We rent out robot cells to machine shops by the week. The units are knocked, moved and remounted often, and our own fitters repair them.
We need a six-axis collaborative robot arm with a gripper, on the top frame of its stand. The control box and the stand's legs are ours.

1. Volume and price: 1,500 a year, at no more than €9,000 each.
2. Payload: 10 kg, centred up to 100 mm from the tool flange, anywhere within reach.
3. Reach: with the tool pointing straight down, the flange must get 1,200 mm from the foot's centre, at every height from the frame's top to 500 mm above it.
4. Motion: every joint turns at 100°/s or more, and through at least 250° in the finished cell.
5. Accuracy: returns to a taught point within ±0.1 mm. After the arm is taken off its frame and put back, taught points hold within 0.5 mm.
6. People: works unfenced to ISO 10218-1 and ISO/TS 15066. The stop button acts without software, the load stays up without power, and a trapped person can be freed.
7. Surroundings: coolant mist and dust, IP54.
8. Supply: 48 V, 400 W on average.
9. Mass: the arm alone at most 45 kg, for two fitters.
10. Tools: flange to ISO 9409-1-50-4-M6, with 24 V and signals at an M12 eight-pin socket beside it.
11. First job: polished steel ball pins of 0.4 kg, shank 21 mm, ball 35 mm. No scratches.
12. Frame: built from our 80 x 80 mm profile, which has 8 mm slots 40 mm apart. At most 550 x 700 mm, with our stack light on it (50 mm across, foot 58 mm, two M5 screws 42 mm apart).
13. Repair: motor, brake and electronics of any joint can be changed with hand tools while the joint stays in the arm. A seized joint must still come apart.

## Design

## Reach sets the links, the stretched arm sets the torques

The hardest point is 1,200 mm out and 500 mm up, with the tool down. J5 lies 159 mm beside J1, J6 is 114 mm beyond J4, and the flange hangs 106 mm below. J2 is 275 mm above the foot, so J4 must get √(1,075² + 331²) = 1,125 mm from J2. Links of 700 and 586 mm make 1,286 mm and leave the elbow bent by 58° there, clear of the straight pose. Two equal links would add 98 N x 0.057 m = 5.6 N m of payload torque at J3, whose motor has only 10 N m to spare.

I size for the arm straight out with 10 kg at 125 mm from the flange, where the gripper holds. The payload alone puts 98 N x 1.517 m = 149 N m on J2 and 98 x 0.817 = 80 N m on J3. The totals below add the estimated weight of the arm.

| Joint | Load, N m | Motor, steady | Gear, rated / peak | Brake |
|---|---|---|---|---|
| J1 | acceleration only | 318 | 178 / 433 | 600 |
| J2 | 303 | 318 | 178 / 433 | 600 |
| J3 | 133 | 143 | 87 / 204 | 250 |
| J4 | 29 | 39 less seal drag | 31 / 70 | 50 |
| J5, J6 | below J4 | as J4 | 31 / 70 | 50 |

Motor figures are torque less seal drag, x 100 x 0.65: for J2, (5.2 − 0.3) x 65 = 318 N m. At 100:1, 2,000 rpm gives 120°/s at J1 and J2, and 3,000 rpm gives 180°/s at the others. Crossed roller bearings in the gear units take the tilting loads. J1's gets all of J2's torque, 650 N m in a stop, which must be checked against its moment rating.

An emergency stop at full speed is the structure's worst case: about 650 N m at J2 and 280 N m at J3, estimated.

## Choices that decide the layout

| Choice | Taken | Loses, and why |
|---|---|---|
| Elbow | Links side by side, axes 134 mm apart, 33.5 mm between arm and forearm tube | A fork needs a second bearing, and must be split to release the joint |
| Reducer | Strain wave | A planetary with 1 arcminute of play moves the flange 0.35 mm at 1.2 m |
| Contact sensing | Motor current | Torque sensors add 9,000 costly parts a year |
| Housings | Gravity die castings | Milled, each large one starts as a block of 11 kg or more |
| Forearm | Tube clamped by rods | A glued tube does not come apart for repair |
| Wires | Through hollow joints | An outside hose snags in rental use |

## A joint that opens from its cap

Three joint sizes, 150, 116 and 88 mm across, hold strain wave units 32, 25 and 17. Twelve screws fix each gear to its link in the open. The housing then goes over it, and the motor, brake, encoders and board follow from the cap end.

They come out the same way, without turning the joint. That bares the screws between housing and gear, so a seized gear does not lock the arm together. The stator is keyed and clamped, not bonded.

Each output carries a 19-bit encoder ring. One step at 1.4 m is 2π x 1,400 / 2¹⁹ = 0.017 mm. Two opposite read heads cancel the ring's run-out.

The boards of J1 to J3 sit on aluminium carriers with gap pads, which lead their heat to the casting. I estimate a rise of 23 K at 10 W. Wrist boards lose under 2 W and stand on pillars.

Two lip seals hold the grease. A foam-backed PTFE ring closes each seam, and foam squeezed from 1.2 to 0.8 mm closes each cap.

## Links that take a stop and still come apart

The upper arm's waist is 108 mm outside and 96 mm inside. Even the full 650 N m there gives 650,000 / 46,500 = 14 MPa, and A356-T6 yields at about 170. Twelve M5 hold its root on a 132 mm circle, at 4 x 650 / (12 x 0.132) = 1.6 kN each, under a preload of about 6 kN. A silicone band hides them. Between housing and gear, twelve M5 on 100 mm carry 650 / (12 x 0.05) = 1.1 kN each by friction. At 0.15 that takes 7.2 kN of preload, so their class and the pressure on the cast web must be worked out.

The elbow's screws are driven from inside the arm. An extension 17 mm across needs a radius of 38 + 8.5 = 46.5 mm, and the root's bore gives 47.

The forearm tube is 87 mm outside and 80 mm inside. Four tie rods at 6 kN clamp its shoulders, which lift at 24 kN x 0.0408 m / 2 = 490 N m, against 280. A cast bend joins it to the elbow on a face slanted by 27°, with six M6. A stop with full wrist twist puts 280 sin 27° + 70 cos 27° = 190 N m about that face's normal; it slips at an estimated 230.

## A foot that finds its place again

Four M8 on a 120 mm square suit the profile's slots. Two 8 mm pins, one relieved, stand 156 mm apart. In H7/g6 each would have up to 0.029 mm of play. Between two mountings the foot could then turn by 2 x 0.029 / 156, which moves a point at 1.4 m by 0.52 mm. So the pins are ground to h6 and their holes reamed to H6, which leaves 0.018 mm: at the fingers, 1.52 m out, 2 x 0.018 / 156 x 1,520 = 0.35 mm.

The base is 176 mm tall, for J2's travel. With J2 only 180 mm up, the frame would stop the upper arm about 14° below level in front and 37° behind, which leaves about 230°. At J1's worst angle the rails end 464 mm in front of J2 and 140 mm behind. From 275 mm up, the arm gets atan(275 / 464) − asin(57 / 539) = 24.6° below level in front and atan(275 / 140) − asin(58 / 309) = 52.2° behind. That is 256° from touch to touch, and 253° with 10 mm of air at each end. The extra height weighs about 1.3 kg.

Two cross rails of 260 mm between side rails of 600 mm carry the foot. At the worst angle a stop loads a rail end with √((650 / 0.24)² + (650 / 0.52)²) = 2,980 N, still to be compared with the profile maker's limit for the fastening sets.

## Tool end and ball pins

A lit ring under the tool flange shows the arm's state. The bought 50 N gripper has a holding brake, and its aluminium fingers are lined with rubber. At a friction of 0.3, two jaws hold 2 x 50 x 0.3 = 30 N, and the pin weighs 4 N; a full-speed stop of J2 adds about 6 N.

## Wires, supply and stop

One cable brings three 48 V lines, CAN and earth. The bridges' line carries 9 A steadily and 20 A for seconds. The wires are fine-stranded, lie loose in the joint bores of 18 and 12 mm, and are held on both sides of each twist.

The stop button, through contactor and relay in the control box, cuts the bridges' line and the line for brakes and gate drivers; logic stays on. A release key opens one brake with the bridges dead.

## Materials and processes at 1,500 a year

| Pieces | Material | Process | Asks of the shape |
|---|---|---|---|
| Base, housings, upper arm, bend | A356-T6 | Gravity die cast, machined, painted | Draft, cored hollows |
| Forearm tube and its ends, flanges, cable tubes, stator rings, rear plates, carriers, tool end, adapter | 6061-T6 | Turned, milled | Round blanks |
| Fingers | 6061-T6 | Milled | Flat blanks |
| Rotor shafts | 42CrMo4 | Turned, seal track hardened and ground | Clear seats |
| Tie rods | 42CrMo4 | Cut from wire, threaded, zinc plated | Plain and straight |
| Caps, cap rings; light ring | PC-ABS; PC | Injection moulded | Thin walls |
| Band; linings | Silicone; NBR | Rubber moulded | Simple pull |
| Gaskets, seam rings; gap pads | Foam; silicone | Die-cut | Flat |
| Base cover; glide rings | 5052-H32; PTFE | Laser-cut | Flat |
| Support rings | Acetal | Turned | Round |
| Boards | FR4 | Etched, reflowed | Round |
| Rails | 6063-T6 | Sawn profile | Stock section |

Gears, motors, brakes, encoders, bearings, seals, connectors, fasteners and gripper are bought.

## Order of assembly

Frame, base and J1 come first, then J2. The bare elbow housing is screwed to the bare upper arm on the bench. The forearm is built from the wrist back to the elbow, with its harness tied to a rod before the tube slides on. Wrists and tool end follow, then caps, calibration and gripper.

## Check against the brief

1. Price: not costed; quotes must settle it. Gravity castings, current sensing, one wrist housing used three times and one board for J1 to J3 serve it.
2. Payload: met for standing in any pose, where gear friction helps and J2's motor needs at most 303 / 100 = 3.0 of its 5.2 N m, and for passing through, where its 27 A peak gives about 430 N m (J3 and J4 have more to spare); missed for all-day work stretched out. There J2 and J3 exceed their gears' rated torque, so the controller limits the mean. Do you need that work? It takes gears rated above 303 and 133 N m, in larger joints: a heavier J3 adds to J2's 303, and the arm may then pass 45 kg.
3. Reach: met, 1,366 mm at the worst height.
4. Motion: speed met, 120°/s at the slowest joints, but to be tested in a stretched lift (see 8) and held lower at long reach in unfenced work (see 6). Must 100°/s hold there too? That takes sensors for people nearby. Travel met: J1 keeps 285°, J2 has 253° above the frame, and J3 to J6 have at least 320°. The shoulder would hit the stack light, so a software zone holds J1 between −120° and +165°. Within 30° of the zone's ends the light also blocks the upper arm, so J2 has less travel there, by a limit that follows J1; if you need 250° there too, the light must move. With the elbow bent as drawn, the wrist would come down on a side rail once J2 has swung about 69° forward. So J2's full travel needs the forearm held clear, and a second zone keeps wrist and tool off the frame. There are no hard stops, so these zones and the joints' travel are safety-rated limits that slow each joint early enough to stop inside them; cut off at full speed, J2 runs on by 12° (see 6).
5. Repeatability: to be tested. Remounting: to be tested. The pins' play takes up to 0.35 mm of the 0.5 mm at the fingers. A remounting test must show that repeatability, tilt and wear stay within the other 0.15 mm.
6. People: stop met if your control box has the contactor and safety relay. That box must also run the safety-rated limits on zones, travel and speed; without them the arm must not work unfenced. Release, by a key on that box, is to be tested: J2's brake lets the arm down on a person below it, so the drive boards open it in short pulses while helpers lift at the wrist, with 303 / 1.286 = 236 N plus the gear's friction. Brakes hold 1.7 times the load or more. Contact forces are to be tested; current sensing is coarser than torque sensors. The 33.5 mm between the links clears a finger, but ISO 13854 asks 100 mm for a hand: the tests must include a hand caught there, and J3 must fold slower or less if they fail. A full-speed stop runs on by an estimated 12° at J2 and 15° at J3, and exceeds both gears' repeated peak. At 1.4 m, 12° is 0.29 m, so a safety-rated speed limit, set from the force tests, holds in all unfenced work: the arm cannot sense who is near. The stop must be checked against the gears' momentary limit.
7. IP54: to be tested, with your coolant, which may crack the PC-ABS caps and PC light ring. The EPDM grommet swells in oil and must become NBR.
8. Supply: average power to be tested. A stretched lift at 120°/s needs 303 x 2.09 / 0.65 = 974 W at the motor's shaft, over the 20 A limit, so it runs slower. Your 100°/s takes 814 W, 17 A before electrical losses; if the arm falls short of it, the limit and its wiring must grow.
9. Mass: 41 kg by estimate, to be weighed.
10. Tool flange and socket: met, four M6 on 50 mm, and M12 with eight pins and 24 V.
11. Ball pins: grip met when dry; wet with coolant to be tested, and a stronger gripper is needed if they slip; marking to be tested.
12. Frame: met, about 460 x 630 mm with light and cables.
13. Repair: met once the arm has its service kit, which isn't in the model yet: a puller for rear bearing, brake hub and encoder rings, and a prop to carry the arm while a brake is out. Only the screws between elbow housing and upper arm need the bench, and no drive repair touches them.

## Tests come before release

The force tests, which set the speed limit, the test of freeing a person and the gears' check against a full-speed stop hold up the release. So do the sums left open above. Larger gears wait for your answer, and the model that follows doesn't have them.

design.py (build123d, millimetres) builds the pieces and their assembly, and ends with product, the parts list, where each made piece names the folder of its shop programs. Its other words: bodies: what moves as one, the first standing still; joins: how the copies of a body hold; joints: a tree, each at 0 in the pose drawn; couples: gears, screws, belts and cables; order: each copy with the way it comes from, and how far; show: about six seconds of the product at work; stands: false if it is held, hung or bolted down; mounted: what a wall, door or bench holds; yearly: how many are made in a year; spec: the ratings, loads, sizes and flows of such a product; drives: what moves each axis; tools: tool points with their payload; harnesses: wires and cables with their ends, holds and runs, cut to length; tolerances: datums, sizes and fits that matter, by piece. Part 1 of 3:

FILE: design.py
import math
from collections import defaultdict
from dataclasses import dataclass
from functools import partial

from build123d import *


# Skeleton
SHOULDER_HEIGHT, UPPER_ARM, FOREARM = 275, 700, 586  # so high, J2 turns through 253 degrees above the frame
WRIST_ASIDE, WRIST_DROP, FLANGE_REACH = 159, 114, 106
POSE = (20, 8, 49, 61.5, 70, 135)
MIDDLE = (0, 0, 180, 0, 0, 90)
TRAVEL = (175, 175, 160, 175, 175, 175)  # each way
RATIO = 100

# Screws: ISO 261 coarse pitch, ISO 273 clearance hole, ISO 4762 head and key, counterbore
PITCH = {2.5: 0.45, 3: 0.5, 4: 0.7, 5: 0.8, 6: 1, 8: 1.25}
CLEAR = {2.5: 2.9, 3: 3.4, 4: 4.5, 5: 5.5, 6: 6.6, 8: 9}
HEAD = {2.5: 4.5, 3: 5.5, 4: 7, 5: 8.5, 6: 10, 8: 13}
KEY = {2.5: 2, 3: 2.5, 4: 3, 5: 4, 6: 5, 8: 6}
SINK = {2.5: 5, 3: 6, 4: 8, 5: 10, 6: 11, 8: 15}
BUTTON_HEAD = {2.5: (4.7, 1.4), 3: (5.7, 1.65), 8: (14, 4.4)}  # ISO 7380: across, high
BUTTON_KEY = {2.5: 1.5, 3: 2, 8: 5}

# Fits, on the diameter
SLIP, BOND, PRESS, CENTRING = 0.04, 0.08, 0.06, 0.02
JOURNAL_FIT, BEARING_PLAY = 0.01, 0.02  # a bearing is tight on its shaft (k5) and slides in its seat (H7)
SEAL_FIT, PLASTIC_FIT, PLASTIC_PLAY = 0.15, 0.1, 0.12
LEAD_IN = 0.5
STACK_BAND = 0.05  # plus or minus, on each length that sets an encoder's gap or a seam's squeeze

# Common to all joints
SEAM, CAP_EDGE, CAP_WALL, CAP_RING_T, CAP_RING_FLOOR = 0.8, 2, 2, 3, 1.2
FOAM_T, GASKET_ROOM, GASKET_LAP = 1.2, 0.8, 1.5  # the foam under the caps is squeezed by a third
GLIDE_T, BACKING_T = 0.25, 0.8  # the PTFE ring in each seam, and the foam that presses it on
CAP_RING_ROUND, CAP_SCREW_L, RIM_T = 2.5, 8, 9
MARK_D, MARK_L, MARK_DEEP = 1.5, 3, 0.6  # zero marks at the seams
RING_SCREWS, DOWEL_D, DOWEL_IN = 12, 3, 5
SPLINE_PILOT, FLANGE_PILOT, PLATE_PILOT, RIB_PROUD = 2.5, 3, 1.5, 1.5
BEARING_W, SEAL_W, CUP_WALL, CAM_GAP, RACE_THREAD = 7, 4, 0.6, 0.7, 5.5
CORD, CORD_ROOM = 1.5, 1.15  # O-ring of a stator
ACCESS_WAYS = (90, 270)  # service holes, through which a joint that still turns comes off its link whole
BEARING_LIP, SNAP_RINGS = 2, {30: (29, 1.5, 2.3), 20: (19.2, 1.2, 1.75)}  # type SW, by shaft: groove, thickness, width
CARRIER_BORE, CARRIER_T, CARRIER_BOSS, CARRIER_PLAY = 57, 3, 6, 0.4
GAP_PAD_T, GAP_PAD_ROOM, GAP_PAD_R, GAP_PAD_L, GAP_PAD_W = 3.5, 3, 38.5, 17, 36
TIE_HOLE, TIE_EDGE, PULLER_HOLE = 3.2, 3.8, 2
SUPPORT_FLANGE, SUPPORT_FLAT, SUPPORT_ROOF, NECK_BORE, NECK_D, NECK_H = 2.6, 0.7, 1.4, 6.5, 9.5, 3.4
NECK_MOUTH = 8.5
AIR_GAP, MAGNET_OUT, LEAD_NOTCH = 0.6, 1.5, 10
BOARD_T, HEAD_ROOM, READ_GAP, OUTPUT_RING_T = 1.6, 3, 0.4, 2
STUD_L, STANDOFF_THREAD = 5, 6  # a standoff's stud ends inside the rear plate
BRANCH_WAY, MOTOR_WAY, INLET_WAY, WRIST_WAY, BRAKE_WAY = 0, 120, 180, 255, 240  # where the leads reach a drive board
OUTPUT_HEAD_WAYS, ROTOR_HEAD_WAY = (0, 180), 320  # the mean of two opposite heads is free of the ring's run-out and side shift


@dataclass(eq=False)
class Joint:
    """One size of joint. z runs from the seam to the cap, and the branch points along x."""

    name: str
    d: float  # housing
    wall: float
    low: float  # seam to branch axis
    high: float  # branch axis to cap face
    rim_bore: float
    cap_ring_bore: float
    cap_pcd: float
    cap_m: float
    size: int  # strain wave unit
    mesh_d: float
    ring_d: float
    ring_pcd: float
    ring_m: float
    ring_screw_l: float
    groove_w: float
    flange_screw_l: float
    brim: float
    ring_top: float
    race_d: float
    spline_d: float
    spline_w: float
    spline_pcd: float
    spline_screws: int
    spline_screw_l: float
    web_front: float  # the wall across the housing
    web_t: float
    flange_t: float  # output flange
    pilot: float
    tube_d: float
    tube_bore: float
    journal: float  # rotor shaft
    shaft_bore: float
    bearing_d: float
    wave_h: float
    wave_n: float
    front_seal_d: float
    land: float
    web_seal_d: float
    web_seal_w: float
    cam_pcd: float
    cam_m: float
    cam_screws: int
    cam_screw_l: float
    flats: float
    stator_d: float  # motor
    stack: float
    key_l: float
    winding: float
    gap_d: float
    rotor_bore: float
    slots: int
    sleeve_wall: float
    plate_t: float  # rear plate
    plate_pcd: float
    plate_m: float
    brake_d: float
    brake_m: float
    brake_nm: float
    brake_sink: float
    standoff: float  # board
    standoff_pcd: float
    board_d: float
    board_flat: float
    motor_nm: float  # ratings
    rated: float
    peak: float
    speed: float
    grams: dict
    carrier_d: float = 0  # the board's carrier, where the bridges need cooling
    carrier_pcd: float = 0
    carrier_window: float = 0

    def __post_init__(j):
        j.top = j.low + j.high
        j.end = j.top - CAP_RING_T - CAP_EDGE
        j.web_rear = j.web_front + j.web_t
        j.cam_rear = j.web_front - CAM_GAP
        j.ring_grip = j.ring_screw_l - j.ring_top
        j.groove_floor = j.ring_screw_l + j.ring_m + 0.3
        j.access_d = j.ring_m + 1
        j.brim_bore = j.race_d + 1
        j.register_top = j.flange_t + j.brim - CUP_WALL - 0.7
        j.hub_floor = j.flange_t + 3
        j.wave_seat = j.hub_floor + SEAL_W + 1
        j.front_bearing = j.wave_seat + j.wave_h
        j.stack_front = j.web_rear + j.ring_m + 1.5 + j.winding
        j.stack_rear = j.stack_front + j.stack
        j.drum_end = j.stack_rear + MAGNET_OUT + 0.5
        j.cam_grip = 1.8 * j.cam_m
        j.cam_seat = j.cam_rear - j.cam_grip + j.cam_screw_l
        j.sleeve_end = j.stack_rear + j.winding + 3
        j.plate_rear = j.sleeve_end + j.plate_t
        j.brake_face = j.plate_rear - j.brake_sink
        j.rear_bearing = j.brake_face - BEARING_W
        j.plate_front = j.rear_bearing - BEARING_LIP
        j.snap_groove, j.snap_t, j.snap_w = SNAP_RINGS[j.journal]
        j.hub_seat = j.brake_face + j.snap_t
        j.board_z = j.plate_rear + j.standoff
        j.deck = j.board_z - GAP_PAD_ROOM
        j.track_z = j.board_z - HEAD_ROOM
        j.brake_rear = j.track_z - 4
        j.brake_pcd = j.brake_d - 7
        j.brake_screw_l = 5 * math.floor((j.brake_rear - j.plate_rear + 2) / 5) + (j.standoff < 25)
        j.brake_seat = j.brake_face - 5.5 + j.brake_screw_l
        j.shaft_end = j.track_z - 2.5
        j.tube_end = j.board_z + 1
        j.stem = j.tube_d - 1
        j.output_track = j.tube_d / 2 + 5.5
        j.rotor_track = j.output_track + 7
        j.heads = [*[("Output", j.output_track, angle) for angle in OUTPUT_HEAD_WAYS], ("Rotor", j.rotor_track, ROTOR_HEAD_WAY)]
        j.tie_spot = (j.board_flat - TIE_EDGE, round(0.3 * j.board_flat) + 0.5)
        j.lead_r = j.stator_d / 2 - 4
        j.notch_r = j.lead_r - 2.5
        j.inlet_r, j.outlet_r, j.lead_plug_r = j.tube_d + 5, round(0.7 * j.board_flat), round(0.8 * j.board_flat)


# The first line of each is the outside
LARGE = Joint(
    "Large", d=150, low=99, high=85, cap_ring_bore=127, cap_pcd=138, cap_m=3,
    wall=5, rim_bore=131, web_front=50, web_t=12, sleeve_wall=5,
    size=32, mesh_d=81, ring_d=142, ring_pcd=132, ring_m=5, ring_screw_l=45, groove_w=10, flange_screw_l=16, brim=4, ring_top=37, race_d=115,
    spline_d=110, spline_w=14, spline_pcd=100, spline_screws=12, spline_screw_l=20,
    flange_t=8, pilot=70, tube_d=22, tube_bore=18,
    journal=30, shaft_bore=24, bearing_d=42, wave_h=2, wave_n=80, front_seal_d=37, land=55, web_seal_d=63, web_seal_w=5, flats=28,
    cam_pcd=44, cam_m=4, cam_screws=6, cam_screw_l=50,
    stator_d=115, stack=30, key_l=28, winding=6.5, gap_d=87, rotor_bore=72, slots=24,
    plate_t=7, plate_pcd=123, plate_m=3, brake_d=90, brake_m=3, brake_nm=6, brake_sink=2,
    standoff=30, standoff_pcd=86, board_d=96, board_flat=42, carrier_d=112, carrier_pcd=103, carrier_window=36,
    motor_nm=5.2, rated=178, peak=433, speed=120,
    grams=dict(flexspline=330, outer=1060, inner=760, spline=450, cam=480, stack=659, windings=420, rotor=418, brake=950, hub=42, disc=55))
MEDIUM = Joint(
    "Medium", d=116, low=77, high=67, cap_ring_bore=96, cap_pcd=105, cap_m=3,
    wall=4, rim_bore=98.5, web_front=38, web_t=8, sleeve_wall=4,
    size=25, mesh_d=63.5, ring_d=110, ring_pcd=102, ring_m=4, ring_screw_l=35, groove_w=10, flange_screw_l=12, brim=3.5, ring_top=27, race_d=90,
    spline_d=85, spline_w=10, spline_pcd=75, spline_screws=12, spline_screw_l=16,
    flange_t=4, pilot=90, tube_d=22, tube_bore=18,
    journal=30, shaft_bore=24, bearing_d=42, wave_h=2, wave_n=80, front_seal_d=37, land=45, web_seal_d=52, web_seal_w=4, flats=28,
    cam_pcd=38, cam_m=3, cam_screws=6, cam_screw_l=40,
    stator_d=85, stack=23, key_l=22, winding=5.5, gap_d=63, rotor_bore=51, slots=18,
    plate_t=6, plate_pcd=91.5, plate_m=3, brake_d=78, brake_m=3, brake_nm=2.5, brake_sink=2,
    standoff=22, standoff_pcd=86, board_d=96, board_flat=42, carrier_d=97, carrier_pcd=86, carrier_window=29,
    motor_nm=2.4, rated=87, peak=204, speed=180,
    grams=dict(flexspline=160, outer=480, inner=440, spline=190, cam=220, stack=345, windings=165, rotor=184, brake=440, hub=27, disc=35))
SMALL = Joint(
    "Small", d=88, low=59, high=52, cap_ring_bore=71.5, cap_pcd=79, cap_m=2.5,
    wall=3.5, rim_bore=73.5, web_front=29.5, web_t=6, sleeve_wall=3.5,
    size=17, mesh_d=43, ring_d=80, ring_pcd=74, ring_m=3, ring_screw_l=25, groove_w=8, flange_screw_l=10, brim=2.5, ring_top=19, race_d=64,
    spline_d=60, spline_w=7, spline_pcd=52, spline_screws=8, spline_screw_l=12,
    flange_t=3, pilot=44, tube_d=15, tube_bore=12,
    journal=20, shaft_bore=16, bearing_d=32, wave_h=1.6, wave_n=50, front_seal_d=26, land=35, web_seal_d=42, web_seal_w=4, flats=18.5,
    cam_pcd=26, cam_m=2.5, cam_screws=4, cam_screw_l=30,
    stator_d=60, stack=12, key_l=10, winding=4, gap_d=43, rotor_bore=33, slots=18,
    plate_t=6, plate_pcd=66.5, plate_m=2.5, brake_d=48, brake_m=2.5, brake_nm=0.5, brake_sink=1,
    standoff=20, standoff_pcd=59, board_d=71, board_flat=30,
    motor_nm=0.6, rated=31, peak=70, speed=180,
    grams=dict(flexspline=65, outer=190, inner=200, spline=70, cam=70, stack=102, windings=55, rotor=58, brake=130, hub=13, disc=5))
SIZES = (LARGE, LARGE, MEDIUM, SMALL, SMALL, SMALL)
PLATE_SCREW_L, BOARD_SCREW_L, LEG_SCREW_L, THROUGH_SCREW_L = 12, 6, 35, 28


@dataclass(eq=False)
class Branch:
    """The side arm of a housing, and the face at its end."""

    joint: Joint
    reach: float
    d: float
    blend: float
    flange_t: float  # this and the rest
    pilot: float
    pcd: float
    m: float
    grip: float


SHOULDER = Branch(LARGE, 80, 149, 7, 13, LARGE.pilot, LARGE.ring_pcd, LARGE.ring_m, LARGE.ring_grip)
ARM_ROOT = Branch(LARGE, 90, 149, 9, 13, 100, LARGE.ring_pcd, LARGE.ring_m, LARGE.ring_grip)
ELBOW = Branch(MEDIUM, 62, 114, 6, 12.5, 58, 76, 5, 8)
WRIST = Branch(SMALL, WRIST_DROP - SMALL.low, 87, 9, 9.5, SMALL.pilot, SMALL.ring_pcd, SMALL.ring_m, SMALL.ring_grip)

# Base
FOOT_D, FOOT_H, BASE_NECK = 190, 19, 7
BASE_H = SHOULDER_HEIGHT - LARGE.low
FOOT_BOLT_SQUARE, FOOT_SEAT = 120, 18  # four M8 on a circle of 170
POCKET_R, POCKET_HALF = 8.5, 21
BASE_WALL, BASE_TOP_T, DRAFT = 7, 13, 2
RECESS_ACROSS, RECESS_DEEP, RECESS_CORNER, BOLT_PAD = 185, 3, 6, 2  # the cover's recess leaves a pad under each foot bolt
COVER_T, COVER_PLAY, COVER_SCREW_L, COUNTERSINK = 2.5, 0.4, 8, 6.72  # ISO 10642 M3
COVER_SCREW_R, COVER_SCREW_WAYS, COVER_BOSS = 85, (75, 190, 270, 350), 10
CABLE_D, CABLE_Z, GROMMET_D, EARTH_WAY = 10, 10.5, 13, 110
FOOT_PINS, FOOT_PIN_D, FOOT_PIN_IN, FOOT_PIN_BOSS, FOOT_PIN_COLLAR = [(-78, 20), (78, 20)], 8, 8, 18, 11  # they bring a remounted foot back to its place
POST_D, POST_Z, CLIP_POST, EARTH_POST = 13, 17.8, (13, 54), (-26, 48)

# Upper arm
ARM_L = UPPER_ARM - ARM_ROOT.reach - ELBOW.reach
ARM_ROOT_D, ARM_WAIST_D, ARM_WAIST_Z, ARM_COLLAR = 121.5, 108, 420, 22
ARM_WALL, ARM_FLANGE_D, ARM_FLANGE_T, ARM_SCREW_L, ARM_SEAT_D = 6, 146, 12, 20, 88
PAD_Z, PAD_L, PAD_W, PAD_RISE, PAD_PITCH, PAD_M = (122, 400), 72, 18, 2, 15, 4
LABEL_Z, LABEL_L, LABEL_ARC, LABEL_T = 188, 78, 48, 0.2
BAND_D, BAND_TOP_D, BAND_SKIRT, BAND_H, BAND_WALL = 151, 129, 17, 31, 4
MOUNT_Z, MOUNT_PITCH, MOUNT_L, MOUNT_T, MOUNT_W = 45, 175, 20, 5, 13

# Forearm
FOREARM_ASIDE = SHOULDER.reach + LARGE.low - MEDIUM.low - (WRIST_ASIDE - WRIST_DROP)
BEND_REACH = 74
TUBE_L = FOREARM - BEND_REACH - WRIST.reach
TUBE_BORE, TUBE_SEAT, TUBE_GAP, TUBE_PLAY, SPIGOT_L = 80, 83, 0.3, 0.1, 14
TUBE_KEY_D, TUBE_KEY_R = 4, 40.5  # the round keys that set J4 parallel to J3
TUBE_KEY_L, TUBE_KEY_WAY, ROOT_KEY_Z, ROOT_KEY_L, ROOT_KEY_WAY = 8, 270, 1, 16, 180
BEND_WALL, BEND_FLANGE_T, BEND_SPIGOT_BORE, BEND_END_T, BULKHEAD_END, BULKHEAD_BORE = 5, 12.5, 75, 15.5, 60, 18
SLANT, SCARF_Z, SLANT_M, SLANT_SCREW_L, SLANT_SEAT = 27, 26, 6, 25, 14  # the bend's screws point at its elbow opening, and its end face is square to them
SLANT_SPOTS = [(x, side * y) for side in (1, -1) for x, y in ((7.5, 16), (0, 28), (-7.5, 16))]
ROD_M, ROD_L, ROD_THREAD, ROD_GRIP, NUT_SEAT, NUT_ROOM = 6, 410, 15, 11, 52, 16
ROD_SPOTS = [(27, 15.5), (-27, 15.5), (-27, -15.5), (27, -15.5)]

# Tool end; its face is ISO 9409-1-50-4-M6
TOOL_L = FLANGE_REACH - SMALL.low
COLLAR_T, LIGHT_H, TOOL_D = 9.5, 6.5, 78
REGISTER_D, REGISTER_H, RECESS_D, RECESS_H, TOOL_PCD, TOOL_DOWEL = 63, 6, 31.5, 6, 50, 6
TOOL_SCREW_PCD, TOOL_SCREWS, TOOL_SCREW_L = 68, 8, 25
PORT_Z, PORT_M, PORT_SEAT_D, PORT_SEAT_R, BUTTON_WAY, SOCKET_WAY = 27, 12, 16, 37, 0, 90
CROWN_D, CROWN_BORE, WINDOW_W, COLLAR_FLOOR, TOOL_BORE, TOOL_ROOF = 74, 61, 8, 6, 57, 34.5
TOOL_BOARD_D, TOOL_BOARD_HOLE, TOOL_BOARD_PCD, SPACER_H, TOOL_INLET_WAY = 59, 12, 51, 3, 135
TOOL_PLUG_R, TOOL_PINS = 18, ["AI", "AO", "DI1", "DI0", "+24V_TOOL", "DO1", "DO0", "GND"]
CROWN_TOP = COLLAR_T + LIGHT_H
TOOL_SCREW_SEAT = CROWN_TOP - 6 + TOOL_SCREW_L

# Gripper and ball pin; x is up, z runs out from the flange
GRIPPER_WAY, ADAPTER_D, ADAPTER_T, ADAPTER_SEAT, ADAPTER_PILOT = 135, 74, 12, 5, 4
GRIPPER_H, GRIPPER_W, GRIPPER_FRONT, GRIPPER_SCREWS, GRIPPER_PORT_Z = 32, 46, 98, (23, 32), 30
JAW_H, JAW_IN, JAW_OUT, JAW_END, JAW_STROKE = 14, 3, 9, 111, 4
PINION_D, RACK_L = 6, 13
FINGER_T, FINGER_START, FINGER_END, FINGER_SCREW_Z, FINGER_SCREW_PITCH = 8, 100, 134, 105.5, 7
LINING_T, LINING_ARC, LINING_SQUEEZE = 1, 60, 0.1  # rubber in the fingers' grooves
PIN_Z, PIN_TOP, PIN_D, PIN_BALL_D, PIN_BALL_AT = 125, 14, 21, 35, 81

# Stand: profile 80 x 80, slot 8
RAIL, SLOT_PITCH, SLOT_W, SLOT_LIP, SLOT_ROOM, SLOT_DEEP = 80, 40, 8.2, 4.3, 20, 12.5
SIDE_RAIL_L, CROSS_RAIL_L, STAND_BACK, CROSS_RAIL_Y = 600, 260, 120, (40, -80)
TIE_BOLT_L, TIE_PLATE_W, TIE_PLATE_L, TIE_PLATE_T, KEY_HOLE = 20, 18, 28, 2.5, 7  # the profile's standard fastening set
PEG_Y, PEG_L = (-290, -340), 35  # two screws stand out of the left rail
BRACKET_L, BRACKET_W, BRACKET_T = 38, 36, 5
LAMP_Y, LAMP_D, LAMP_FOOT_D, LAMP_FOOT_H, LAMP_HINGE_Z, LAMP_HINGE_D, LAMP_SCREWS = 85, 50, 58, 12, 56, 36, 42
LAMP_BODY_Z, LENS_Z, LENS_H, LENS_GAP, LAMP_H = 90, 146, 40, 3, 283
LAMP_LABEL_Z, LAMP_LABEL_H, LAMP_LABEL_ARC = 102, 28, 106


def at(z=0.0, turn=0.0):
    return Pos(0, 0, z) * Rot(0, 0, turn)


OVER = Rot(180, 0, 0)


def polar(r, angle):
    return r * math.cos(math.radians(angle)), r * math.sin(math.radians(angle))


def bolt_circle(pcd, count, start=None):
    """Even places on a circle; they straddle the x axis unless start is given."""
    start = 180 / count if start is None else start
    return [polar(pcd / 2, start + k * 360 / count) for k in range(count)]


def radial(r, angle, z):
    """The plane that faces outward at that place, with its x up."""
    return Plane((*polar(r, angle), z), x_dir=(0, 0, 1), z_dir=(*polar(1, angle), 0))


def chamfered(profile):
    """Corners (diameter, z) of a closed profile; a third number chamfers that corner."""
    corners = []
    for k, (d, z, *size) in enumerate(profile):
        if not size:
            corners.append((d, z))
            continue
        for other in (profile[k - 1], profile[(k + 1) % len(profile)]):
            share = size[0] / math.hypot((other[0] - d) / 2, other[1] - z)
            corners.append((d + (other[0] - d) * share, z + (other[1] - z) * share))
    return corners


def half_section(profile):
    with BuildSketch(Plane.XZ) as section:
        with BuildLine():
            Polyline(*[(d / 2, z) for d, z in chamfered(profile)], close=True)
        make_face()
    return section.sketch


def sleeve(bore, d, z0, z1, *edge):
    return [(bore, z0, *edge), (d, z0, *edge), (d, z1, *edge), (bore, z1, *edge)]


def drill(face, spots, d, depth):
    """Holes into the part being built, from a plane that faces out of it."""
    with Locations(*[face.location * Pos(*spot) for spot in spots]):
        Cylinder(d / 2, depth, align=(Align.CENTER, Align.CENTER, Align.MAX), mode=Mode.SUBTRACT)


def tap_depths(m, grip):
    """Depth of thread and of core hole for a screw that goes in by grip."""
    return round(grip + 1.6 * PITCH[m], 1), round(grip + 3.3 * PITCH[m], 1)


def tap(face, spots, m, grip):
    thread, core = tap_depths(m, grip)
    drill(face, spots, m, thread)
    drill(face, spots, m - PITCH[m], core)


def notch(face, r, angles, width, depth, run=10):
    """Radial slots that end round at r; they run outward, or inward if run is negative."""
    with BuildSketch(mode=Mode.PRIVATE) as slots:
        for angle in angles:
            with Locations(polar(r + run / 2, angle)):
                SlotCenterToCenter(abs(run), width, rotation=angle)
    extrude(face * slots.sketch, depth, -face.z_dir, mode=Mode.SUBTRACT)


def upward(z):
    return Plane.XY.offset(z)


def downward(z):
    """The underside at z; its y is the part's -y."""
    return Plane((0, 0, z), x_dir=(1, 0, 0), z_dir=(0, 0, -1))


def mark_spot(d, angle=90):
    return [polar((d + MARK_D) / 2 - MARK_DEEP, angle)]


def dowel_spot(pcd):
    return [(0, pcd / 2)]


def dowel_hole(face, pcd):
    drill(face, dowel_spot(pcd), DOWEL_D, DOWEL_IN + 0.5)
    drill(face, dowel_spot(pcd), DOWEL_D - 0.2, DOWEL_IN + 1.5)


def joint_face(face, d, pcd, m, grip):
    """Screw ring, dowel hole and zero mark of a face that carries the next joint or link."""
    tap(face, bolt_circle(pcd, RING_SCREWS), m, grip)
    dowel_hole(face, pcd)
    drill(face, mark_spot(d), MARK_D, MARK_L)


def make_turned(profile):
    with BuildPart() as piece:
        revolve(half_section(profile), Axis.Z)
    return piece.part


UP = (Align.CENTER, Align.CENTER, Align.MIN)
DOWN = (Align.CENTER, Align.CENTER, Align.MAX)


# ---- Housings and links; all castings are in the T6 temper, so that screw heads and threads hold their preload

def branch_face(b):
    return radial(b.reach, 0, b.joint.low)


def housing_skin(b, stock=0.0):
    """Barrel and branch, blended; stock lengthens the three ends."""
    j, run_out = b.joint, 30
    with BuildPart() as skin:
        with Locations(at(-run_out, 180)):
            Cylinder(j.d / 2, j.top + 2 * run_out, align=UP)
        with Locations(radial(0, 0, j.low)):
            Cylinder(b.d / 2, b.reach + run_out, align=UP)
        fillet([e for e in skin.edges() if e.geom_type not in (GeomType.CIRCLE, GeomType.LINE)], b.blend)
        with Locations((b.reach + stock, 0, SEAM - stock)):
            Box(2 * j.d, 2 * j.d, j.end - SEAM + 2 * stock, align=(Align.MAX, Align.CENTER, Align.MIN), mode=Mode.INTERSECT)
    return skin.part


def housing_room(b):
    """The cored room round the stator sleeve, behind it and in the branch"""
    j = b.joint
    with BuildPart() as room:
        with Locations(at(j.web_rear, 180)):
            Cylinder(j.d / 2 - j.wall, j.end - RIM_T - j.web_rear, align=UP)
        with Locations(radial(0, 0, j.low)):
            Cylinder(b.d / 2 - j.wall - 2.5, b.reach, align=UP)
        with Locations((b.reach - b.flange_t, 0, j.web_rear)):
            Box(2 * j.d, 2 * j.d, j.end - RIM_T - j.web_rear, align=(Align.MAX, Align.CENTER, Align.MIN), mode=Mode.INTERSECT)
        with BuildSketch() as ribbed:
            Circle(j.stator_d / 2 + j.sleeve_wall)
            for angle in (45, 135, 225, 315):  # the ribs carry the rear plate; the two at the back reach the wall
                tip = j.plate_pcd / 2 if angle in (45, 315) else j.d / 2
                with Locations(polar(tip / 2, angle)):
                    SlotCenterToCenter(tip, 2.6 * j.plate_m, rotation=angle)
        extrude(ribbed.sketch, j.sleeve_end + RIB_PROUD, mode=Mode.SUBTRACT)
    return room.part


def gear_side_bores(j):
    """(diameter, z of its floor) from the seam inward: gear room, circular spline's pilot, seal seat, shaft hole."""
    return [(j.ring_d + 1, j.web_front - SPLINE_PILOT), (j.spline_d + SLIP, j.web_front), (j.web_seal_d, j.web_front + j.web_seal_w), (j.land + 3, j.web_rear)]


def motor_side_bores(j):
    """The same from the cap inward: rim, stator seat, room for windings and screw heads."""
    return [(j.rim_bore, j.sleeve_end), (j.stator_d + BOND, j.stack_front), (j.stator_d - 2, j.web_rear)]


def stepped(mouth, bores, led_in):
    """Profile of a stepped bore; the steps listed in led_in have a lead-in."""
    profile, z = [(0, mouth)], mouth
    for k, (d, floor) in enumerate(bores):
        profile += [(d + 2 * LEAD_IN, z), (d, z + math.copysign(LEAD_IN, floor - z))] if k in led_in else [(d, z)]
        profile.append((d, floor))
        z = floor
    return [*profile, (0, z)]


def key_spot(j):
    """The stator's round key lies half in the stack and half in its seat."""
    return [(j.stator_d / 2, 0)]


def access_spots(j):
    return [polar(j.ring_pcd / 2, angle) for angle in ACCESS_WAYS]


def make_housing(b):
    j, skin, room = b.joint, housing_skin(b), housing_room(b)
    pilot = make_turned(stepped(0, [(b.pilot, -b.flange_t - 0.5)], (0,)))
    with BuildPart() as housing:
        add(skin)
        add(room, mode=Mode.SUBTRACT)
        revolve(half_section(stepped(SEAM, gear_side_bores(j), (0, 1, 2))), Axis.Z, mode=Mode.SUBTRACT)
        revolve(half_section(stepped(j.end, motor_side_bores(j), (1,))), Axis.Z, mode=Mode.SUBTRACT)
        add(branch_face(b) * pilot, mode=Mode.SUBTRACT)
        joint_face(branch_face(b), b.d, b.pcd, b.m, b.grip)
        drill(upward(j.web_rear), bolt_circle(j.spline_pcd, j.spline_screws), CLEAR[j.ring_m], j.web_t)
        tap(upward(j.sleeve_end), bolt_circle(j.plate_pcd, 4), j.plate_m, PLATE_SCREW_L - j.plate_t)
        tap(upward(j.end), bolt_circle(j.cap_pcd, 4), j.cap_m, CAP_GRIP)
        drill(upward(j.sleeve_end), key_spot(j), DOWEL_D, j.sleeve_end - j.stack_front)
        with Locations((*key_spot(j)[0], j.stack_front)):  # the drill's point
            Cone(0.1, DOWEL_D / 2, 0.3 * DOWEL_D, align=DOWN, mode=Mode.SUBTRACT)
        # In service the ring screws can back out into this groove, turned through the rim's notches and the web's holes
        revolve(half_section(sleeve(j.ring_d + 1 - 2 * j.groove_w, j.ring_d + 1, j.ring_top, j.groove_floor)), Axis.Z, mode=Mode.SUBTRACT)
        drill(upward(j.web_rear), access_spots(j), j.access_d, j.web_rear - j.groove_floor)
        notch(upward(j.end), j.ring_pcd / 2, ACCESS_WAYS, j.access_d, RIM_T, -5)
        drill(downward(SEAM), mark_spot(j.d), MARK_D, MARK_L)
    return housing.part


CAP_GRIP = CAP_SCREW_L - CAP_RING_FLOOR - CAP_EDGE
FOOT_BOLT_R = FOOT_BOLT_SQUARE / math.sqrt(2)
FOOT_BOLTS = bolt_circle(2 * FOOT_BOLT_R, 4)
COVER_SCREWS = [polar(COVER_SCREW_R, -angle) for angle in COVER_SCREW_WAYS]  # seen from below


def pocket_outline(z, grow):
    """The rounded vee round a foot bolt."""
    r, flare, reach = POCKET_R + grow, math.atan2(POCKET_HALF - POCKET_R, FOOT_D / 2 - FOOT_BOLT_R + POCKET_R), 45
    x, y = FOOT_BOLT_R - r * math.sin(flare), r * math.cos(flare)
    far = (x + reach * math.cos(flare), y + reach * math.sin(flare))
    with BuildSketch(upward(z)) as vee:
        with BuildLine():
            ThreePointArc((x, y), (FOOT_BOLT_R - r, 0), (x, -y))
            Polyline((x, -y), (far[0], -far[1]), far, (x, y))
        make_face()
    return vee.sketch


def base_casting(stock=0.0):
    lean, roof = math.tan(math.radians(DRAFT)), BASE_H - BASE_TOP_T
    with BuildPart() as pocket:
        loft([pocket_outline(FOOT_H + 0.5, -0.8), pocket_outline(BASE_H, 1)])  # it stays outside the neck
    with BuildPart() as boss:
        loft([pocket_outline(-5, BASE_WALL - 2), pocket_outline(BASE_H, BASE_WALL - 2 + lean * BASE_H)])
    with BuildPart() as room:
        revolve(half_section([(0, -4), (FOOT_D - 2 * BASE_WALL, -4), (FOOT_D - 2 * BASE_WALL - 2, FOOT_H), (LARGE.d - 2 * BASE_WALL + 3, roof, 3), (0, roof)]), Axis.Z)
        with PolarLocations(0, 4, 45):
            add(boss.part, mode=Mode.SUBTRACT)
        with Locations(*[(*spot, POST_Z - stock) for spot in (CLIP_POST, EARTH_POST)]):
            Cone(POST_D / 2, POST_D / 2 + lean * BASE_H, BASE_H, align=UP, mode=Mode.SUBTRACT)
        with Locations(*[(*spot, -5) for spot in FOOT_PINS]):
            Cone(FOOT_PIN_BOSS / 2, FOOT_PIN_BOSS / 2 + lean * BASE_H, BASE_H, align=UP, mode=Mode.SUBTRACT)
        with Locations(*[(x, -y, -5) for x, y in COVER_SCREWS]):
            Cone(COVER_BOSS / 2, COVER_BOSS / 2 + lean * BASE_H, BASE_H, align=UP, mode=Mode.SUBTRACT)
    with BuildPart() as casting:
        neck = LARGE.d + 2 * lean * BASE_NECK
        revolve(half_section([(0, -stock), (FOOT_D + 2 * lean * stock, -stock), (FOOT_D - 2 * lean * FOOT_H, FOOT_H), (neck, BASE_H - BASE_NECK),
                              (LARGE.d - 2 * lean * stock, BASE_H + stock), (0, BASE_H + stock)]), Axis.Z)
        add(room.part, mode=Mode.SUBTRACT)
        with PolarLocations(0, 4, 45):
            add(pocket.part, mode=Mode.SUBTRACT)
    return casting.part


def cover_outline(inset=0.0):
    """The cover's recess, which runs round the bolts' pads"""
    pad = pocket_outline(0, BOLT_PAD + inset)
    with BuildSketch() as outline:
        Circle(RECESS_ACROSS / 2 - inset)
        with PolarLocations(0, 4, 45):
            add(pad, mode=Mode.SUBTRACT)
        if inset < RECESS_CORNER:
            fillet([v for v in outline.vertices().group_by(SortBy.DISTANCE, tol_digits=2)[-1] if abs(v.Y) > 1], RECESS_CORNER - inset)
    return outline.sketch


def make_base():
    """It stands on its rim and four bolt pads, faced in one cut. The cover lies 0.5 above them, out of the bolted joint."""
    casting, recess = base_casting(), cover_outline()
    with BuildPart() as base:
        add(casting)
        revolve(half_section(stepped(BASE_H, [(LARGE.pilot, BASE_H - BASE_TOP_T - 1)], (0,))), Axis.Z, mode=Mode.SUBTRACT)
        joint_face(upward(BASE_H), LARGE.d, LARGE.ring_pcd, LARGE.ring_m, LARGE.ring_grip)
        drill(upward(FOOT_H + 1), FOOT_BOLTS, SINK[8], FOOT_H + 1 - FOOT_SEAT)
        drill(upward(FOOT_SEAT), FOOT_BOLTS, CLEAR[8], FOOT_SEAT)
        extrude(recess, RECESS_DEEP, (0, 0, 1), mode=Mode.SUBTRACT)
        tap(downward(RECESS_DEEP), COVER_SCREWS, 3, COVER_SCREW_L - COVER_T)
        for d, depth in ((FOOT_PIN_D, FOOT_PIN_IN + 1), (FOOT_PIN_D - 0.2, FOOT_PIN_IN + 2)):  # 8 H6
            drill(downward(RECESS_DEEP), [(x, -y) for x, y in FOOT_PINS], d, depth)
        tap(downward(POST_Z), [(x, -y) for x, y in (CLIP_POST, EARTH_POST)], 4, 9)
        drill(radial(FOOT_D / 2, 90, CABLE_Z), [(0, 0)], GROMMET_D, 2 * BASE_WALL)
        drill(radial(FOOT_D / 2, EARTH_WAY, CABLE_Z), [(0, 0)], 4, 2 * BASE_WALL)
        drill(radial(FOOT_D / 2, EARTH_WAY, CABLE_Z), [(0, 0)], SINK[5], 1)
    return base.part


def make_base_cover():
    outline = cover_outline(COVER_PLAY)
    with BuildPart() as cover:
        extrude(outline, COVER_T, (0, 0, 1))
        drill(upward(COVER_T), FOOT_PINS, FOOT_PIN_COLLAR + 3, COVER_T)
        with Locations(downward(0)), Locations(*COVER_SCREWS):
            CounterSinkHole(CLEAR[3] / 2, COUNTERSINK / 2 + 0.1, counter_sink_angle=90)
    return cover.part


def arm_d(z):
    """The upper arm's diameter on its long taper."""
    return ARM_ROOT_D + (ARM_WAIST_D - ARM_ROOT_D) * z / ARM_WAIST_Z


def pad_face(z, angle):
    return radial(math.ceil(arm_d(z) / 2 + PAD_RISE), angle, z)


PAD_HOLES = [(k * PAD_PITCH, 0) for k in (-1, 0, 1)]


def arm_skin(stock=0.0):
    flange, collar = ARM_FLANGE_T + stock, ARM_L - ARM_COLLAR
    with BuildPart() as skin:
        with BuildSketch(Plane.XZ):
            with BuildLine():
                taper = Line((arm_d(flange + stock) / 2, flange + stock), (ARM_WAIST_D / 2, ARM_WAIST_Z))
                TangentArc(taper @ 1, (ELBOW.d / 2, collar), tangent=taper % 1)
                Polyline((ELBOW.d / 2, collar), (ELBOW.d / 2, ARM_L + stock), (0, ARM_L + stock), (0, -stock), (ARM_FLANGE_D / 2, -stock), (ARM_FLANGE_D / 2, flange), taper @ 0)
            make_face()
        revolve(axis=Axis.Z)
        for z in PAD_Z:
            for angle in (90, 270):
                for sink in (0, 5):
                    with BuildSketch(pad_face(z, angle).offset(-sink)):
                        RectangleRounded(PAD_L + 2.4 * sink, PAD_W + 2.4 * sink, 4 + 1.2 * sink)
                loft()
    return skin.part


def arm_room(stock=0.0):
    """Profile of the upper arm's hollow. Root and waist pass a driver's extension of 17 in line with each of the elbow's screws"""
    low, high, seat = ARM_ROOT.pilot - 6 - 2 * stock, ELBOW.pilot - 6 - 2 * stock, ARM_L - ARM_FLANGE_T
    return [(0, -20), (low, -20), (low, 7), (ARM_ROOT_D - 2 * ARM_WALL, 7, 4), (ARM_WAIST_D - 2 * ARM_WALL, ARM_WAIST_Z), (ARM_WAIST_D - 2 * ARM_WALL, ARM_WAIST_Z + 40),
            (ELBOW.d - 2 * ARM_WALL - 2, seat + 1, 3), (ARM_SEAT_D, seat + 1), (ARM_SEAT_D, seat - stock), (high, seat - stock), (high, ARM_L + 20), (0, ARM_L + 20)]


def make_upper_arm():
    skin = arm_skin()
    with BuildPart() as arm:
        add(skin)
        revolve(half_section([(0, 0), (ARM_ROOT.pilot - SLIP, 0), (ARM_ROOT.pilot - SLIP, -FLANGE_PILOT, LEAD_IN), (0, -FLANGE_PILOT)]), Axis.Z)
        revolve(half_section([(0, ARM_L), (ELBOW.pilot - SLIP, ARM_L), (ELBOW.pilot - SLIP, ARM_L + FLANGE_PILOT, LEAD_IN), (0, ARM_L + FLANGE_PILOT)]), Axis.Z)
        revolve(half_section(arm_room()), Axis.Z, mode=Mode.SUBTRACT)
        drill(upward(ARM_FLANGE_T), bolt_circle(ARM_ROOT.pcd, RING_SCREWS), CLEAR[ARM_ROOT.m], ARM_FLANGE_T)
        drill(upward(ARM_FLANGE_T), dowel_spot(ARM_ROOT.pcd), DOWEL_D + 0.1, ARM_FLANGE_T)
        drill(downward(ARM_L - ARM_FLANGE_T), bolt_circle(ELBOW.pcd, RING_SCREWS), CLEAR[ELBOW.m], ARM_FLANGE_T)
        drill(downward(ARM_L - ARM_FLANGE_T), dowel_spot(ELBOW.pcd), DOWEL_D + 0.1, ARM_FLANGE_T)
        drill(upward(ARM_L), mark_spot(ELBOW.d, 270), MARK_D, MARK_L)
        for z in PAD_Z:
            for angle in (90, 270):
                tap(pad_face(z, angle), PAD_HOLES, PAD_M, PAD_M)
    return arm.part


def band_profile():
    """Its skirt is 2 % under the flange that it is stretched over."""
    skirt, lip = BAND_D - 2 * BAND_WALL, arm_d(BAND_H) + 0.8
    return [(skirt, 0), (BAND_D, 0), (BAND_D, BAND_SKIRT), (BAND_TOP_D, BAND_H), (lip, BAND_H), (lip, BAND_H - 2), (BAND_TOP_D - 2.5, BAND_H - 2), (skirt, BAND_SKIRT - 0.5)]


def make_band():
    return make_turned(band_profile())


def arm_bore(z):
    return ARM_ROOT_D - 2 * ARM_WALL + (ARM_WAIST_D - ARM_ROOT_D) * (z - 7) / (ARM_WAIST_Z - 7)


def middle_bore(z):
    return arm_bore(z + MOUNT_PITCH)


def mount_arc(bore):
    return math.degrees(2 * MOUNT_W / bore(MOUNT_Z))


def make_tie_mount(bore):
    low, high, face = MOUNT_Z - MOUNT_L / 2, MOUNT_Z + MOUNT_L / 2, bore(MOUNT_Z) - 2 * MOUNT_T
    with BuildPart() as mount:
        revolve(half_section([(face, low, 2), (bore(low), low), (bore(high), high), (face, high, 2)]), Axis.Z, mount_arc(bore))
        revolve(half_section(sleeve(face + 3, face + 7, MOUNT_Z - 2.5, MOUNT_Z + 2.5)), Axis.Z, mode=Mode.SUBTRACT)
    return mount.part


def make_label():
    low, high = LABEL_Z, LABEL_Z + LABEL_L
    with BuildPart() as label:
        revolve(half_section([(arm_d(low), low), (arm_d(low) + 2 * LABEL_T, low), (arm_d(high) + 2 * LABEL_T, high), (arm_d(high), high)]), Axis.Z, LABEL_ARC)
    return label.part


BEND_END = radial(BEND_REACH, 0, -FOREARM_ASIDE)


def bend_body(wall=0.0):
    """Round sections between two quarter ellipses, from the elbow's seam to the forearm tube."""
    with BuildPart() as body:
        for k in range(5):
            cos, sin = polar(1, k * 22.5)
            inner = Vector(BEND_REACH - (BEND_REACH - MEDIUM.d / 2) * cos, 0, -(FOREARM_ASIDE - WRIST.d / 2) * sin)
            outer = Vector(BEND_REACH - (BEND_REACH + MEDIUM.d / 2) * cos, 0, -(FOREARM_ASIDE + WRIST.d / 2) * sin)
            across = inner - outer
            with BuildSketch(Plane((inner + outer) / 2, x_dir=across, z_dir=across.cross(Vector(0, 1, 0)))):
                with Locations(Rot(0, 0, 30)):
                    Circle(across.length / 2 - wall)
        loft()
    return body.part


# The face on which bend and bulkhead meet, looking at the screws' heads; in the tube's frame, whose z runs to the wrist
SCARF = Plane(at(SCARF_Z) * Rot(0, 180 - SLANT, 0))
BEND_SCARF = Plane(BEND_END.location * SCARF.location)
SCARF_RISE = TUBE_SEAT / 2 * math.tan(math.radians(SLANT))


def scarfed(d, start, short=0.0):
    """A round plug at the bend's end, cut off parallel to the scarf"""
    with BuildPart() as plug:
        with Locations(BEND_END.offset(start)):
            Cylinder(d / 2, BULKHEAD_END, align=UP)
        split(bisect_by=BEND_SCARF.offset(short), keep=Keep.TOP)
    return plug.part


def bend_room():
    hollow = bend_body(BEND_WALL)
    with BuildPart() as room:
        add(hollow)
        with Locations((BEND_REACH - 3, 0, -BEND_FLANGE_T)):
            Box(2 * MEDIUM.d, 2 * MEDIUM.d, MEDIUM.d, align=(Align.MAX, Align.CENTER, Align.MAX), mode=Mode.INTERSECT)
        with Locations(BEND_END.offset(-4)):
            Cylinder(BEND_SPIGOT_BORE / 2, BULKHEAD_END, align=UP)
        split(bisect_by=BEND_SCARF.offset(BEND_END_T), keep=Keep.TOP)
        with Locations(BEND_END):
            Cylinder(BULKHEAD_BORE / 2, BULKHEAD_END - 10, align=UP)
    return room.part


def make_forearm_bend():
    body, room, spigot = bend_body(), bend_room(), scarfed(TUBE_SEAT - TUBE_PLAY, 0)
    with BuildPart() as bend:
        add(body)
        add(spigot)
        add(room, mode=Mode.SUBTRACT)
        revolve(half_section(stepped(0, [(MEDIUM.pilot, -BEND_FLANGE_T - 1)], (0,))), Axis.Z, mode=Mode.SUBTRACT)
        joint_face(Plane.XY, MEDIUM.d, MEDIUM.ring_pcd, MEDIUM.ring_m, MEDIUM.ring_grip)
        notch(BEND_END.offset(ROOT_KEY_Z + ROOT_KEY_L), TUBE_KEY_R, [ROOT_KEY_WAY], TUBE_KEY_D, ROOT_KEY_L)
        drill(BEND_SCARF.offset(BEND_END_T + 1), SLANT_SPOTS, SINK[SLANT_M], BEND_END_T + 1 - SLANT_SEAT)
        drill(BEND_SCARF.offset(SLANT_SEAT), SLANT_SPOTS, CLEAR[SLANT_M], SLANT_SCREW_L)
    return bend.part


def forearm_tube_profile():
    """The tie rods draw bulkhead and spigot against its two shoulders."""
    far, end = TUBE_L - SPIGOT_L, TUBE_L - TUBE_GAP
    return [(TUBE_SEAT, TUBE_GAP, LEAD_IN), (WRIST.d, TUBE_GAP, LEAD_IN), (WRIST.d, end, LEAD_IN), (TUBE_SEAT, end, LEAD_IN),
            (TUBE_SEAT, far), (TUBE_BORE, far), (TUBE_BORE, BULKHEAD_END), (TUBE_SEAT, BULKHEAD_END)]


TUBE_KEY, ROOT_KEY = polar(TUBE_KEY_R, TUBE_KEY_WAY), polar(TUBE_KEY_R, ROOT_KEY_WAY)


def make_forearm_tube():
    with BuildPart() as tube:
        revolve(half_section(forearm_tube_profile()), Axis.Z)
        drill(upward(ROOT_KEY_Z + ROOT_KEY_L), [ROOT_KEY], TUBE_KEY_D, ROOT_KEY_Z + ROOT_KEY_L)
        drill(upward(TUBE_L), [TUBE_KEY], TUBE_KEY_D, TUBE_KEY_L)
    return tube.part


def forearm_bulkhead_profile():
    d, start = TUBE_SEAT - TUBE_PLAY, math.floor(SCARF_Z - SCARF_RISE)
    return [(BULKHEAD_BORE, start, LEAD_IN), (d, start), (d, BULKHEAD_END, 0.3), (BULKHEAD_BORE, BULKHEAD_END, 2)]


def make_forearm_bulkhead():
    """The tie rods' nuts lie sunk under its slanted face."""
    with BuildPart() as bulkhead:
        revolve(half_section(forearm_bulkhead_profile()), Axis.Z)
        split(bisect_by=SCARF, keep=Keep.BOTTOM)
        drill(upward(NUT_SEAT), ROD_SPOTS, NUT_ROOM, NUT_SEAT)
        drill(upward(BULKHEAD_END), ROD_SPOTS, CLEAR[ROD_M], BULKHEAD_END - NUT_SEAT)
        notch(upward(ROOT_KEY_Z + ROOT_KEY_L), TUBE_KEY_R, [ROOT_KEY_WAY], TUBE_KEY_D, ROOT_KEY_L)
        tap(SCARF, SLANT_SPOTS, SLANT_M, SLANT_SCREW_L - SLANT_SEAT)
    return bulkhead.part


def forearm_spigot_profile():
    d, pilot, bore = TUBE_SEAT - TUBE_PLAY, WRIST.pilot - SLIP, WRIST.pilot - 6
    return [(bore, -FLANGE_PILOT, LEAD_IN), (pilot, -FLANGE_PILOT, LEAD_IN), (pilot, 0), (d, 0, LEAD_IN), (d, SPIGOT_L, 0.3), (bore, SPIGOT_L, 2)]


def make_forearm_spigot():
    with BuildPart() as spigot:
        revolve(half_section(forearm_spigot_profile()), Axis.Z)
        drill(upward(SPIGOT_L), bolt_circle(WRIST.pcd, RING_SCREWS), CLEAR[WRIST.m], SPIGOT_L)
        drill(upward(SPIGOT_L), dowel_spot(WRIST.pcd), DOWEL_D + 0.1, SPIGOT_L)
        drill(upward(SPIGOT_L), ROD_SPOTS, ROD_M, SPIGOT_L)
        notch(upward(TUBE_KEY_L), TUBE_KEY_R, [TUBE_KEY_WAY], TUBE_KEY_D, TUBE_KEY_L)
    return spigot.part


def make_tie_rod():
    """Plain, with a thread at each end."""
    return make_turned([(0, 0), (ROD_M, 0, LEAD_IN), (ROD_M, ROD_L, LEAD_IN), (0, ROD_L)])


# ---- Caps; z = 0 is the underside of each

def make_cap(j):
    """The gasket lies in a recess inside the screws, which clamp the solid edge."""
    crown, top, recess = round(0.99 * j.cap_ring_bore, 1), CAP_EDGE + CAP_RING_T, gasket_sizes(j)[1] + 1
    with BuildPart() as cap:
        revolve(half_section([(0, top - CAP_WALL), (crown - 2 * CAP_WALL - 0.2, top - CAP_WALL, 0.5), (crown - 2 * CAP_WALL, GASKET_ROOM), (recess, GASKET_ROOM), (recess, 0),
                              (j.d, 0), (j.d - 0.1, CAP_EDGE, 0.4), (crown, CAP_EDGE), (crown - 0.2, top, 0.4), (0, top)]), Axis.Z)
        drill(upward(CAP_EDGE), bolt_circle(j.cap_pcd, 4), CLEAR[j.cap_m], CAP_EDGE)
        drill(upward(GASKET_ROOM), access_spots(j), j.access_d + 2 * GASKET_LAP + 1, GASKET_ROOM)
    return cap.part


def make_cap_ring(j):
    with BuildPart() as ring:
        revolve(half_section([(j.cap_ring_bore, 0), (j.d - 1, 0), (j.d - 1.2, CAP_RING_T), (j.cap_ring_bore + 0.2, CAP_RING_T)]), Axis.Z)
        fillet(ring.edges().filter_by(GeomType.CIRCLE).group_by(Axis.Z)[-1].sort_by(SortBy.RADIUS)[-1], CAP_RING_ROUND)
        drill(upward(CAP_RING_T), bolt_circle(j.cap_pcd, 4), BUTTON_HEAD[j.cap_m][0] + 0.4, CAP_RING_T - CAP_RING_FLOOR)
        drill(upward(CAP_RING_T), bolt_circle(j.cap_pcd, 4), CLEAR[j.cap_m], CAP_RING_T)
    return ring.part


def gasket_sizes(j):
    """Bore and outside"""
    return j.cap_ring_bore - 3, j.cap_pcd - CLEAR[j.cap_m]


def make_cap_gasket(j):
    """Two lobes cover the rim's notches."""
    bore, d = gasket_sizes(j)
    with BuildPart() as gasket:
        with BuildSketch():
            Circle(d / 2)
            with Locations(*access_spots(j)):
                Circle(j.access_d / 2 + GASKET_LAP)
            Circle(bore / 2, mode=Mode.SUBTRACT)
        extrude(amount=FOAM_T)
    return gasket.part


def seam_ring_sizes(j):
    return j.ring_d + 0.4, j.d - 1.4


def make_seam_ring(j, thickness):
    bore, d = seam_ring_sizes(j)
    with BuildPart() as ring:
        with BuildSketch():
            Circle(d / 2)
            Circle(bore / 2, mode=Mode.SUBTRACT)
        extrude(amount=thickness)
    return ring.part

# ---- Made pieces inside a joint, in the joint's frame

def output_flange_profile(j):
    """The register centres the gear by its brim; it is turned in one chucking with the seats of bearing, seal and tube."""
    pilot, register, hub, hub_end, seat = j.pilot - SLIP, j.brim_bore - CENTRING, j.bearing_d + 6, j.front_bearing + BEARING_W, j.bearing_d + BEARING_PLAY
    return [(j.stem, 0, 0.3), (j.pilot - 8, 0), (j.pilot - 6, -FLANGE_PILOT), (pilot, -FLANGE_PILOT, LEAD_IN), (pilot, 0), (j.ring_d, 0), (j.ring_d, j.flange_t, 0.3),
            (register, j.flange_t), (register, j.register_top, 0.3), (hub, j.register_top), (hub, hub_end, LEAD_IN), (seat, hub_end, LEAD_IN), (seat, j.wave_seat),
            (j.front_seal_d + 1, j.wave_seat), (j.front_seal_d, j.wave_seat - 1), (j.front_seal_d, j.hub_floor), (j.stem, j.hub_floor, 0.2)]


def flange_screw_spots(j):
    """Three sunk screws keep the flange on the gear while the joint is off the arm."""
    return bolt_circle((j.brim_bore + j.ring_d) / 2 - 1, 3, 0)


def ring_holes(j, z, depth):
    drill(upward(z), bolt_circle(j.ring_pcd, RING_SCREWS), CLEAR[j.ring_m], depth)
    drill(upward(z), dowel_spot(j.ring_pcd), DOWEL_D + 0.1, depth)


def make_output_flange(j):
    with BuildPart() as flange:
        revolve(half_section(output_flange_profile(j)), Axis.Z)
        ring_holes(j, j.flange_t, j.flange_t)
        with Locations(downward(0)), Locations(*flange_screw_spots(j)):
            CounterSinkHole(CLEAR[3] / 2, COUNTERSINK / 2 + 0.1, counter_sink_angle=90)
    return flange.part


def cable_tube_profile(j):
    """The output encoder ring is centred by the rear stem and lies on its shoulder."""
    seat, stem, shoulder = j.stem + PRESS, j.stem - CENTRING, j.track_z - OUTPUT_RING_T
    return [(j.tube_bore, -0.5, 0.4), (seat, -0.5, 0.3), (seat, j.hub_floor), (j.tube_d, j.hub_floor), (j.tube_d, shoulder), (stem, shoulder),
            (stem, j.tube_end, 0.3), (j.tube_bore, j.tube_end, 0.4)]


def make_cable_tube(j):
    return make_turned(cable_tube_profile(j))


def ground_seats(j):
    """(diameter, from, to) of the lip seal's hardened land and of the rear bearing's journal."""
    land_end = j.stack_front - MAGNET_OUT - (3 if j.rotor_bore + 2 > j.land else 0)
    return (j.land, j.cam_rear, land_end), (j.journal + JOURNAL_FIT, j.rear_bearing, j.rear_bearing + BEARING_W)


def rotor_shaft_profile(j, stock=0.0):
    nose, seat, tail, collar, shoulder = j.journal - SLIP, j.rotor_bore - BOND, j.journal - BOND, j.rotor_bore + 2, j.stack_front - MAGNET_OUT
    (land, land_end), (journal, bearing_end) = ((d + 2 * stock, z) for d, _, z in ground_seats(j))
    swell = [(collar, land_end, LEAD_IN), (collar, shoulder)] if land_end < shoulder else []
    return [(j.shaft_bore, j.cam_rear - 2.5), (nose, j.cam_rear - 2.5, LEAD_IN), (nose, j.cam_rear), (land, j.cam_rear, 0.7 + stock), (land, land_end), *swell, (seat, shoulder),
            (seat, j.drum_end, LEAD_IN), (j.journal + 3, j.drum_end), (j.journal + 3, j.rear_bearing), (journal, j.rear_bearing), (journal, bearing_end), (tail, bearing_end + 1),
            (tail, j.shaft_end, 0.3), (j.shaft_bore, j.shaft_end, 0.3)]


def stator_ring_profile(j):
    """It passes the rear plate's thrust to the stator, through an O-ring that takes up the stack's tolerance."""
    return sleeve(j.stator_d - 3.4, j.stator_d - 0.1, j.stack_rear + CORD_ROOM, j.sleeve_end - PLATE_PILOT, 0.2)


def make_stator_ring(j):
    return make_turned(stator_ring_profile(j))


def cut_flats(j, z0, z1, across, mode):
    with Locations(*[(0, side * (across / 2 + 0.6), z0) for side in (1, -1)]):
        Box(0.45 * j.journal, 1.2, z1 - z0, align=UP, mode=mode)


def snap_groove(j):
    """(diameter, from, to) of the groove behind the rear bearing."""
    return j.snap_groove, j.brake_face, j.hub_seat + 0.1


def make_rotor_shaft(j):
    root, start, stop = snap_groove(j)
    with BuildPart() as shaft:
        revolve(half_section(rotor_shaft_profile(j)), Axis.Z)
        revolve(half_section(sleeve(root, j.journal + 1, start, stop)), Axis.Z, mode=Mode.SUBTRACT)
        drill(upward(j.rear_bearing), bolt_circle(j.cam_pcd, j.cam_screws), SINK[j.cam_m], j.rear_bearing - j.cam_seat)
        drill(upward(j.cam_seat), bolt_circle(j.cam_pcd, j.cam_screws), CLEAR[j.cam_m], j.cam_seat - j.cam_rear)
        cut_flats(j, j.hub_seat, j.shaft_end, j.flats - BOND, Mode.SUBTRACT)  # they drive the brake hub
    return shaft.part


def rear_plate_profile(j):
    """The rear bearing locates the rotor both ways: its outer ring lies between this plate's lip and the brake, its inner ring between the shaft's shoulder and a snap ring."""
    hub, pilot, lip, seat, recess = j.bearing_d + 6, j.sleeve_end - PLATE_PILOT, j.bearing_d - 5, j.bearing_d + BEARING_PLAY, j.brake_d + 0.1
    return [(lip, j.plate_front), (hub, j.plate_front, LEAD_IN), (hub, pilot), (j.stator_d + SLIP, pilot, LEAD_IN), (j.stator_d + SLIP, j.sleeve_end), (j.rim_bore - 1, j.sleeve_end, 0.3),
            (j.rim_bore - 1, j.plate_rear, 0.3), (recess, j.plate_rear, 0.3), (recess, j.brake_face), (seat, j.brake_face, LEAD_IN), (seat, j.rear_bearing), (lip, j.rear_bearing)]


def standoff_spots(j):
    return bolt_circle(j.standoff_pcd, 3)


def leg_spots(j):
    """Where the carrier's legs, or else the board's standoffs, are screwed to the rear plate."""
    return bolt_circle(j.carrier_pcd or j.standoff_pcd, 3)


def brake_spots(j):
    return bolt_circle(j.brake_pcd, 3, 30)


def make_rear_plate(j):
    through = j.plate_t + PLATE_PILOT
    with BuildPart() as plate:
        revolve(half_section(rear_plate_profile(j)), Axis.Z)
        drill(upward(j.plate_rear), bolt_circle(j.plate_pcd, 4), CLEAR[j.plate_m], through)
        drill(upward(j.plate_rear), brake_spots(j), j.brake_m, j.plate_rear - j.rear_bearing)
        drill(upward(j.plate_rear), leg_spots(j), 3, through)
        notch(upward(j.plate_rear), j.notch_r + LEAD_NOTCH / 2, [MOTOR_WAY], LEAD_NOTCH, through, 30)  # way for the motor leads
        notch(upward(j.plate_rear), j.ring_pcd / 2, ACCESS_WAYS, j.access_d, through)
    return plate.part


def carrier_profile(j):
    bore, under = j.brake_d + CARRIER_PLAY, j.deck - CARRIER_T
    return [(bore, j.plate_rear, LEAD_IN), (j.carrier_d, j.plate_rear), (j.carrier_d, j.deck), (CARRIER_BORE, j.deck), (CARRIER_BORE, under), (bore, under)]
